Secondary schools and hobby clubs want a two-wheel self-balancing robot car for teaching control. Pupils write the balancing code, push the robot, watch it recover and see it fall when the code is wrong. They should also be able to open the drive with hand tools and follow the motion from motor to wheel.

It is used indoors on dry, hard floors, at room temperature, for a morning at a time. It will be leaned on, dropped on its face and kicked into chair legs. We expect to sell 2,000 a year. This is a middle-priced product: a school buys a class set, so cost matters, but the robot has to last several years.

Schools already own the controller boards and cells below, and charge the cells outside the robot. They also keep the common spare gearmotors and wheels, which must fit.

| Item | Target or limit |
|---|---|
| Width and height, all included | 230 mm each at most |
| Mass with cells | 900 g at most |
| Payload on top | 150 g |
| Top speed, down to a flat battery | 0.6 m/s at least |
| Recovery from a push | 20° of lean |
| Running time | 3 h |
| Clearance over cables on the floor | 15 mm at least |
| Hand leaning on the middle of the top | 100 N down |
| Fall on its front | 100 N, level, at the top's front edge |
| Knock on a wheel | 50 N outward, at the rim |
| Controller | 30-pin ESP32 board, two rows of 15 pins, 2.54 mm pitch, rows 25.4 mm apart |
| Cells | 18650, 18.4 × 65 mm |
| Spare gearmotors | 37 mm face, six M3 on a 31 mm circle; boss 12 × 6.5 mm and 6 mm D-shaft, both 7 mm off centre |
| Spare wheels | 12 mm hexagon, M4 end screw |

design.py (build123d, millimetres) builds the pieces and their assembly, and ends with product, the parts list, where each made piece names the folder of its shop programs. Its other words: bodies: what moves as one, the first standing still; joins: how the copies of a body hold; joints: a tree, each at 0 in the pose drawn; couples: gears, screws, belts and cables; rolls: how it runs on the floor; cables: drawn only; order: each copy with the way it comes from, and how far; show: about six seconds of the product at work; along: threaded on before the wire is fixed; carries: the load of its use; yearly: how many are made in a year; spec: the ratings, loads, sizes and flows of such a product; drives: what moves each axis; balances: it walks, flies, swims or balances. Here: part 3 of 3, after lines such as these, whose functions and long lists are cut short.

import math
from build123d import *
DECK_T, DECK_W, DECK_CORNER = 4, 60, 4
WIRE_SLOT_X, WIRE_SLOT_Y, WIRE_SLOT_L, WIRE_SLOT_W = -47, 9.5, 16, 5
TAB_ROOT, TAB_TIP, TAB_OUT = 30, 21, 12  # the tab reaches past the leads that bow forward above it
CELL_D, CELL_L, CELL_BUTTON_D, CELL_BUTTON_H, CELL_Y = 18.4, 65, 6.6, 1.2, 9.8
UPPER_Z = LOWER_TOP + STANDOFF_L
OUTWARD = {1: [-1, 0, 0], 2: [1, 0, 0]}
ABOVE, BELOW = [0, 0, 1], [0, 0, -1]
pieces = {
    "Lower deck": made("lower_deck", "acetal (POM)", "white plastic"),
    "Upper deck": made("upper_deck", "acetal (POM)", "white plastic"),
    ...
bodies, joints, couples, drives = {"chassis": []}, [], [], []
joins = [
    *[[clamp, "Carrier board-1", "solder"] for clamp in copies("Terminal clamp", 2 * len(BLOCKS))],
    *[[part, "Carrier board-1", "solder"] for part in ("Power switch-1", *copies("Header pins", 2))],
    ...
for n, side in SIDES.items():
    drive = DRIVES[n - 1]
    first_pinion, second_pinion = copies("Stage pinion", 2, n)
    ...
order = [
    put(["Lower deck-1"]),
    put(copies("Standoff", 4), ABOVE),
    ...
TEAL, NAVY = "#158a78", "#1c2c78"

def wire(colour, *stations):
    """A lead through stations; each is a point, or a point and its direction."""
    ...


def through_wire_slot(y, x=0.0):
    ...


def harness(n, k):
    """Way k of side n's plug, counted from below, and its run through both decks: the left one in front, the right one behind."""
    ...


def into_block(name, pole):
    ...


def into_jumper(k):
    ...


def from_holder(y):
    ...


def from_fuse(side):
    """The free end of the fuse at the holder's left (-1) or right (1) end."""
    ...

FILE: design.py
# Battery: a 3 A, 16 V resettable fuse on the holder for the positive lead and one for the lead from between the cells (orange);
#   then, on the carrier, a MOSFET that blocks reversed cells and one that cuts controller and drives. The power switch turns that one on;
#   a comparator for each cell lets it go at 3.1 V, until both cells are back at 3.45 V. The cells are taken out to be charged.
# 5 V rail: AMS1117-5.0 from behind that cut-off, 0.2 A, through a Schottky diode to the ESP32 board; the diode keeps USB power from the drives.
# 3.3 V rail: AMS1117-3.3 from behind that diode, 0.04 A, for the encoders and the sensor.
# Motors: a bridge each, of two DMP3013SFV (12 A) and two DMN3008SFG (17 A) behind a UCC27524 gate driver, at 20 kHz and 70% duty at most; red and white leads, 24 AWG.
#   One signal works both MOSFETs of a leg, with dead time. IO19 and IO23 work the left bridge, IO32 and IO33 the right; with both low, the motor is shorted.
# Encoders: blue (3.3 V) and black (ground) from the back header; green and yellow to the front header, IO16 and IO17 right, IO5 and IO18 left.
# Display: on the ESP32 board's own I2C bus, IO21 and IO22, which the carrier only brings out to its header.
# Inertial sensor: in the back socket, I2C on IO14 and IO27, as is the spare one. Battery monitor: divider on IO34. There is no brake, stop button or fan.
cables = [
    wire("red", *harness(1, 0), (-62, -8, 130.5), (-63.5, -25.5, 145), (-44, -25.5, 140.5), (-31.5, -35, 129.5), into_block("left motor", 0)),
    wire("black", *harness(1, 1), (-51, -7, 128), (-33.5, 4, 158), (-10.5, 13, 153.5), *into_jumper(7)),
    wire(TEAL, *harness(1, 2), (-39.5, 7.5, 141), (-32.5, 6.5, 148), (-11.5, -8, 151.5), *into_jumper(2)),
    wire("yellow", *harness(1, 3), (-44.5, 8, 133.5), (-25.5, 4.5, 150), (-3, -11.5, 147), *into_jumper(3)),
    wire(NAVY, *harness(1, 4), (-52, -7.5, 130.5), (-37.5, -0.5, 160), (-16.5, 6.5, 157.5), *into_jumper(6)),
    wire("white", *harness(1, 5), (-62.5, -13, 131.5), (-63, -19, 146.5), (-51, -32.5, 149.5), (-25, -36.5, 130.5), into_block("left motor", 1)),
    wire("red", *harness(2, 0), (-52.5, 8.5, 130.5), (-50.5, 13, 137.5), (-46, 23.5, 147.5), (-29.5, 28.5, 144.5), into_block("right motor", 0)),
    wire("black", *harness(2, 1), (-48.5, 12.5, 138.5), (-39.5, 10, 154.5), (-17.5, 16.5, 155), *into_jumper(5)),
    wire(TEAL, *harness(2, 2), (-56, -10.5, 144), (-50, -12, 153), (-30, -16.5, 160), *into_jumper(0)),
    wire("yellow", *harness(2, 3), (-54, 2.5, 130.5), (-43, -8, 155), (-21.5, -8.5, 157), *into_jumper(1)),
    wire(NAVY, *harness(2, 4), (-52.5, 12.5, 137.5), (-32, 12, 159), (-19, 13, 155.5), *into_jumper(4)),
    wire("white", *harness(2, 5), (-51, 9, 131), (-45, 19.5, 148.5), (-32, 28, 148), (-21.5, 32, 139), into_block("right motor", 1)),
    wire("#e07818", from_fuse(1), (46, -3, 94), *through_wire_slot(-WIRE_SLOT_Y, -2 * WIRE_SLOT_X), (52.4, -25.5, 140.5), (39.9, -35, 129.5), into_block("cell tap", 1)),
    wire("red", from_fuse(-1), (-47.5, 0, 85), (-54, -1, 92), *through_wire_slot(-4.2, -1),
         (-42, 2, 132), (-43, -7.5, 143), (-55.5, -16, 149.5), (-54, -27.5, 137.5), into_block("battery", 1)),
    wire("black", from_holder(CELL_Y), (-44.5, 6, 92), *through_wire_slot(-4.2, 1), (-51.5, -11, 146), (-55, -18.5, 149), (-58, -25.5, 148), (-59, -36, 138), into_block("battery", 0)),
]

product = {
    "name": "Two-wheel self-balancing robot car",
    "yearly": 2000,
    "pieces": pieces,
    "bodies": bodies,
    "joins": joins,
    "joints": joints,
    "couples": couples,
    "drives": drives,
    "balances": True,
    "rolls": {"along": [0, -1, 0], "wheels": [["left wheel", "Tyre-1"], ["right wheel", "Tyre-2"]]},
    "cables": cables,
    "order": order,
    "show": [{"light": True, "seconds": 0.4},
             *[{"move": {"roll": way}, "seconds": 0.4} for way in (12, -8, 0)],
             {"move": {"roll": 260}, "seconds": 2}, {"move": {"roll": -10}, "seconds": 2}, {"move": {"roll": 0}, "seconds": 0.4}],
    "carries": [{"on": ["Upper deck-1"], "newtons": 1.5}],  # 150 g on the upper deck, an estimate
    "spec": {"grams": 770, "volts": 7.4, "watts": 4, "run_hours": 3,  # mass, power and running time are estimates
             "loads": [{"on": "Upper deck-1", "newtons": 100, "way": BELOW},  # a hand leans on it
                       {"on": "Upper deck-1", "newtons": 100, "way": [0, 1, 0], "at": [0, -DECK_W / 2 - TAB_OUT, UPPER_Z + DECK_T / 2]},  # it falls on its tab
                       {"on": "Rim-2", "newtons": 50, "way": OUTWARD[1]}]},  # a knock on a wheel
}
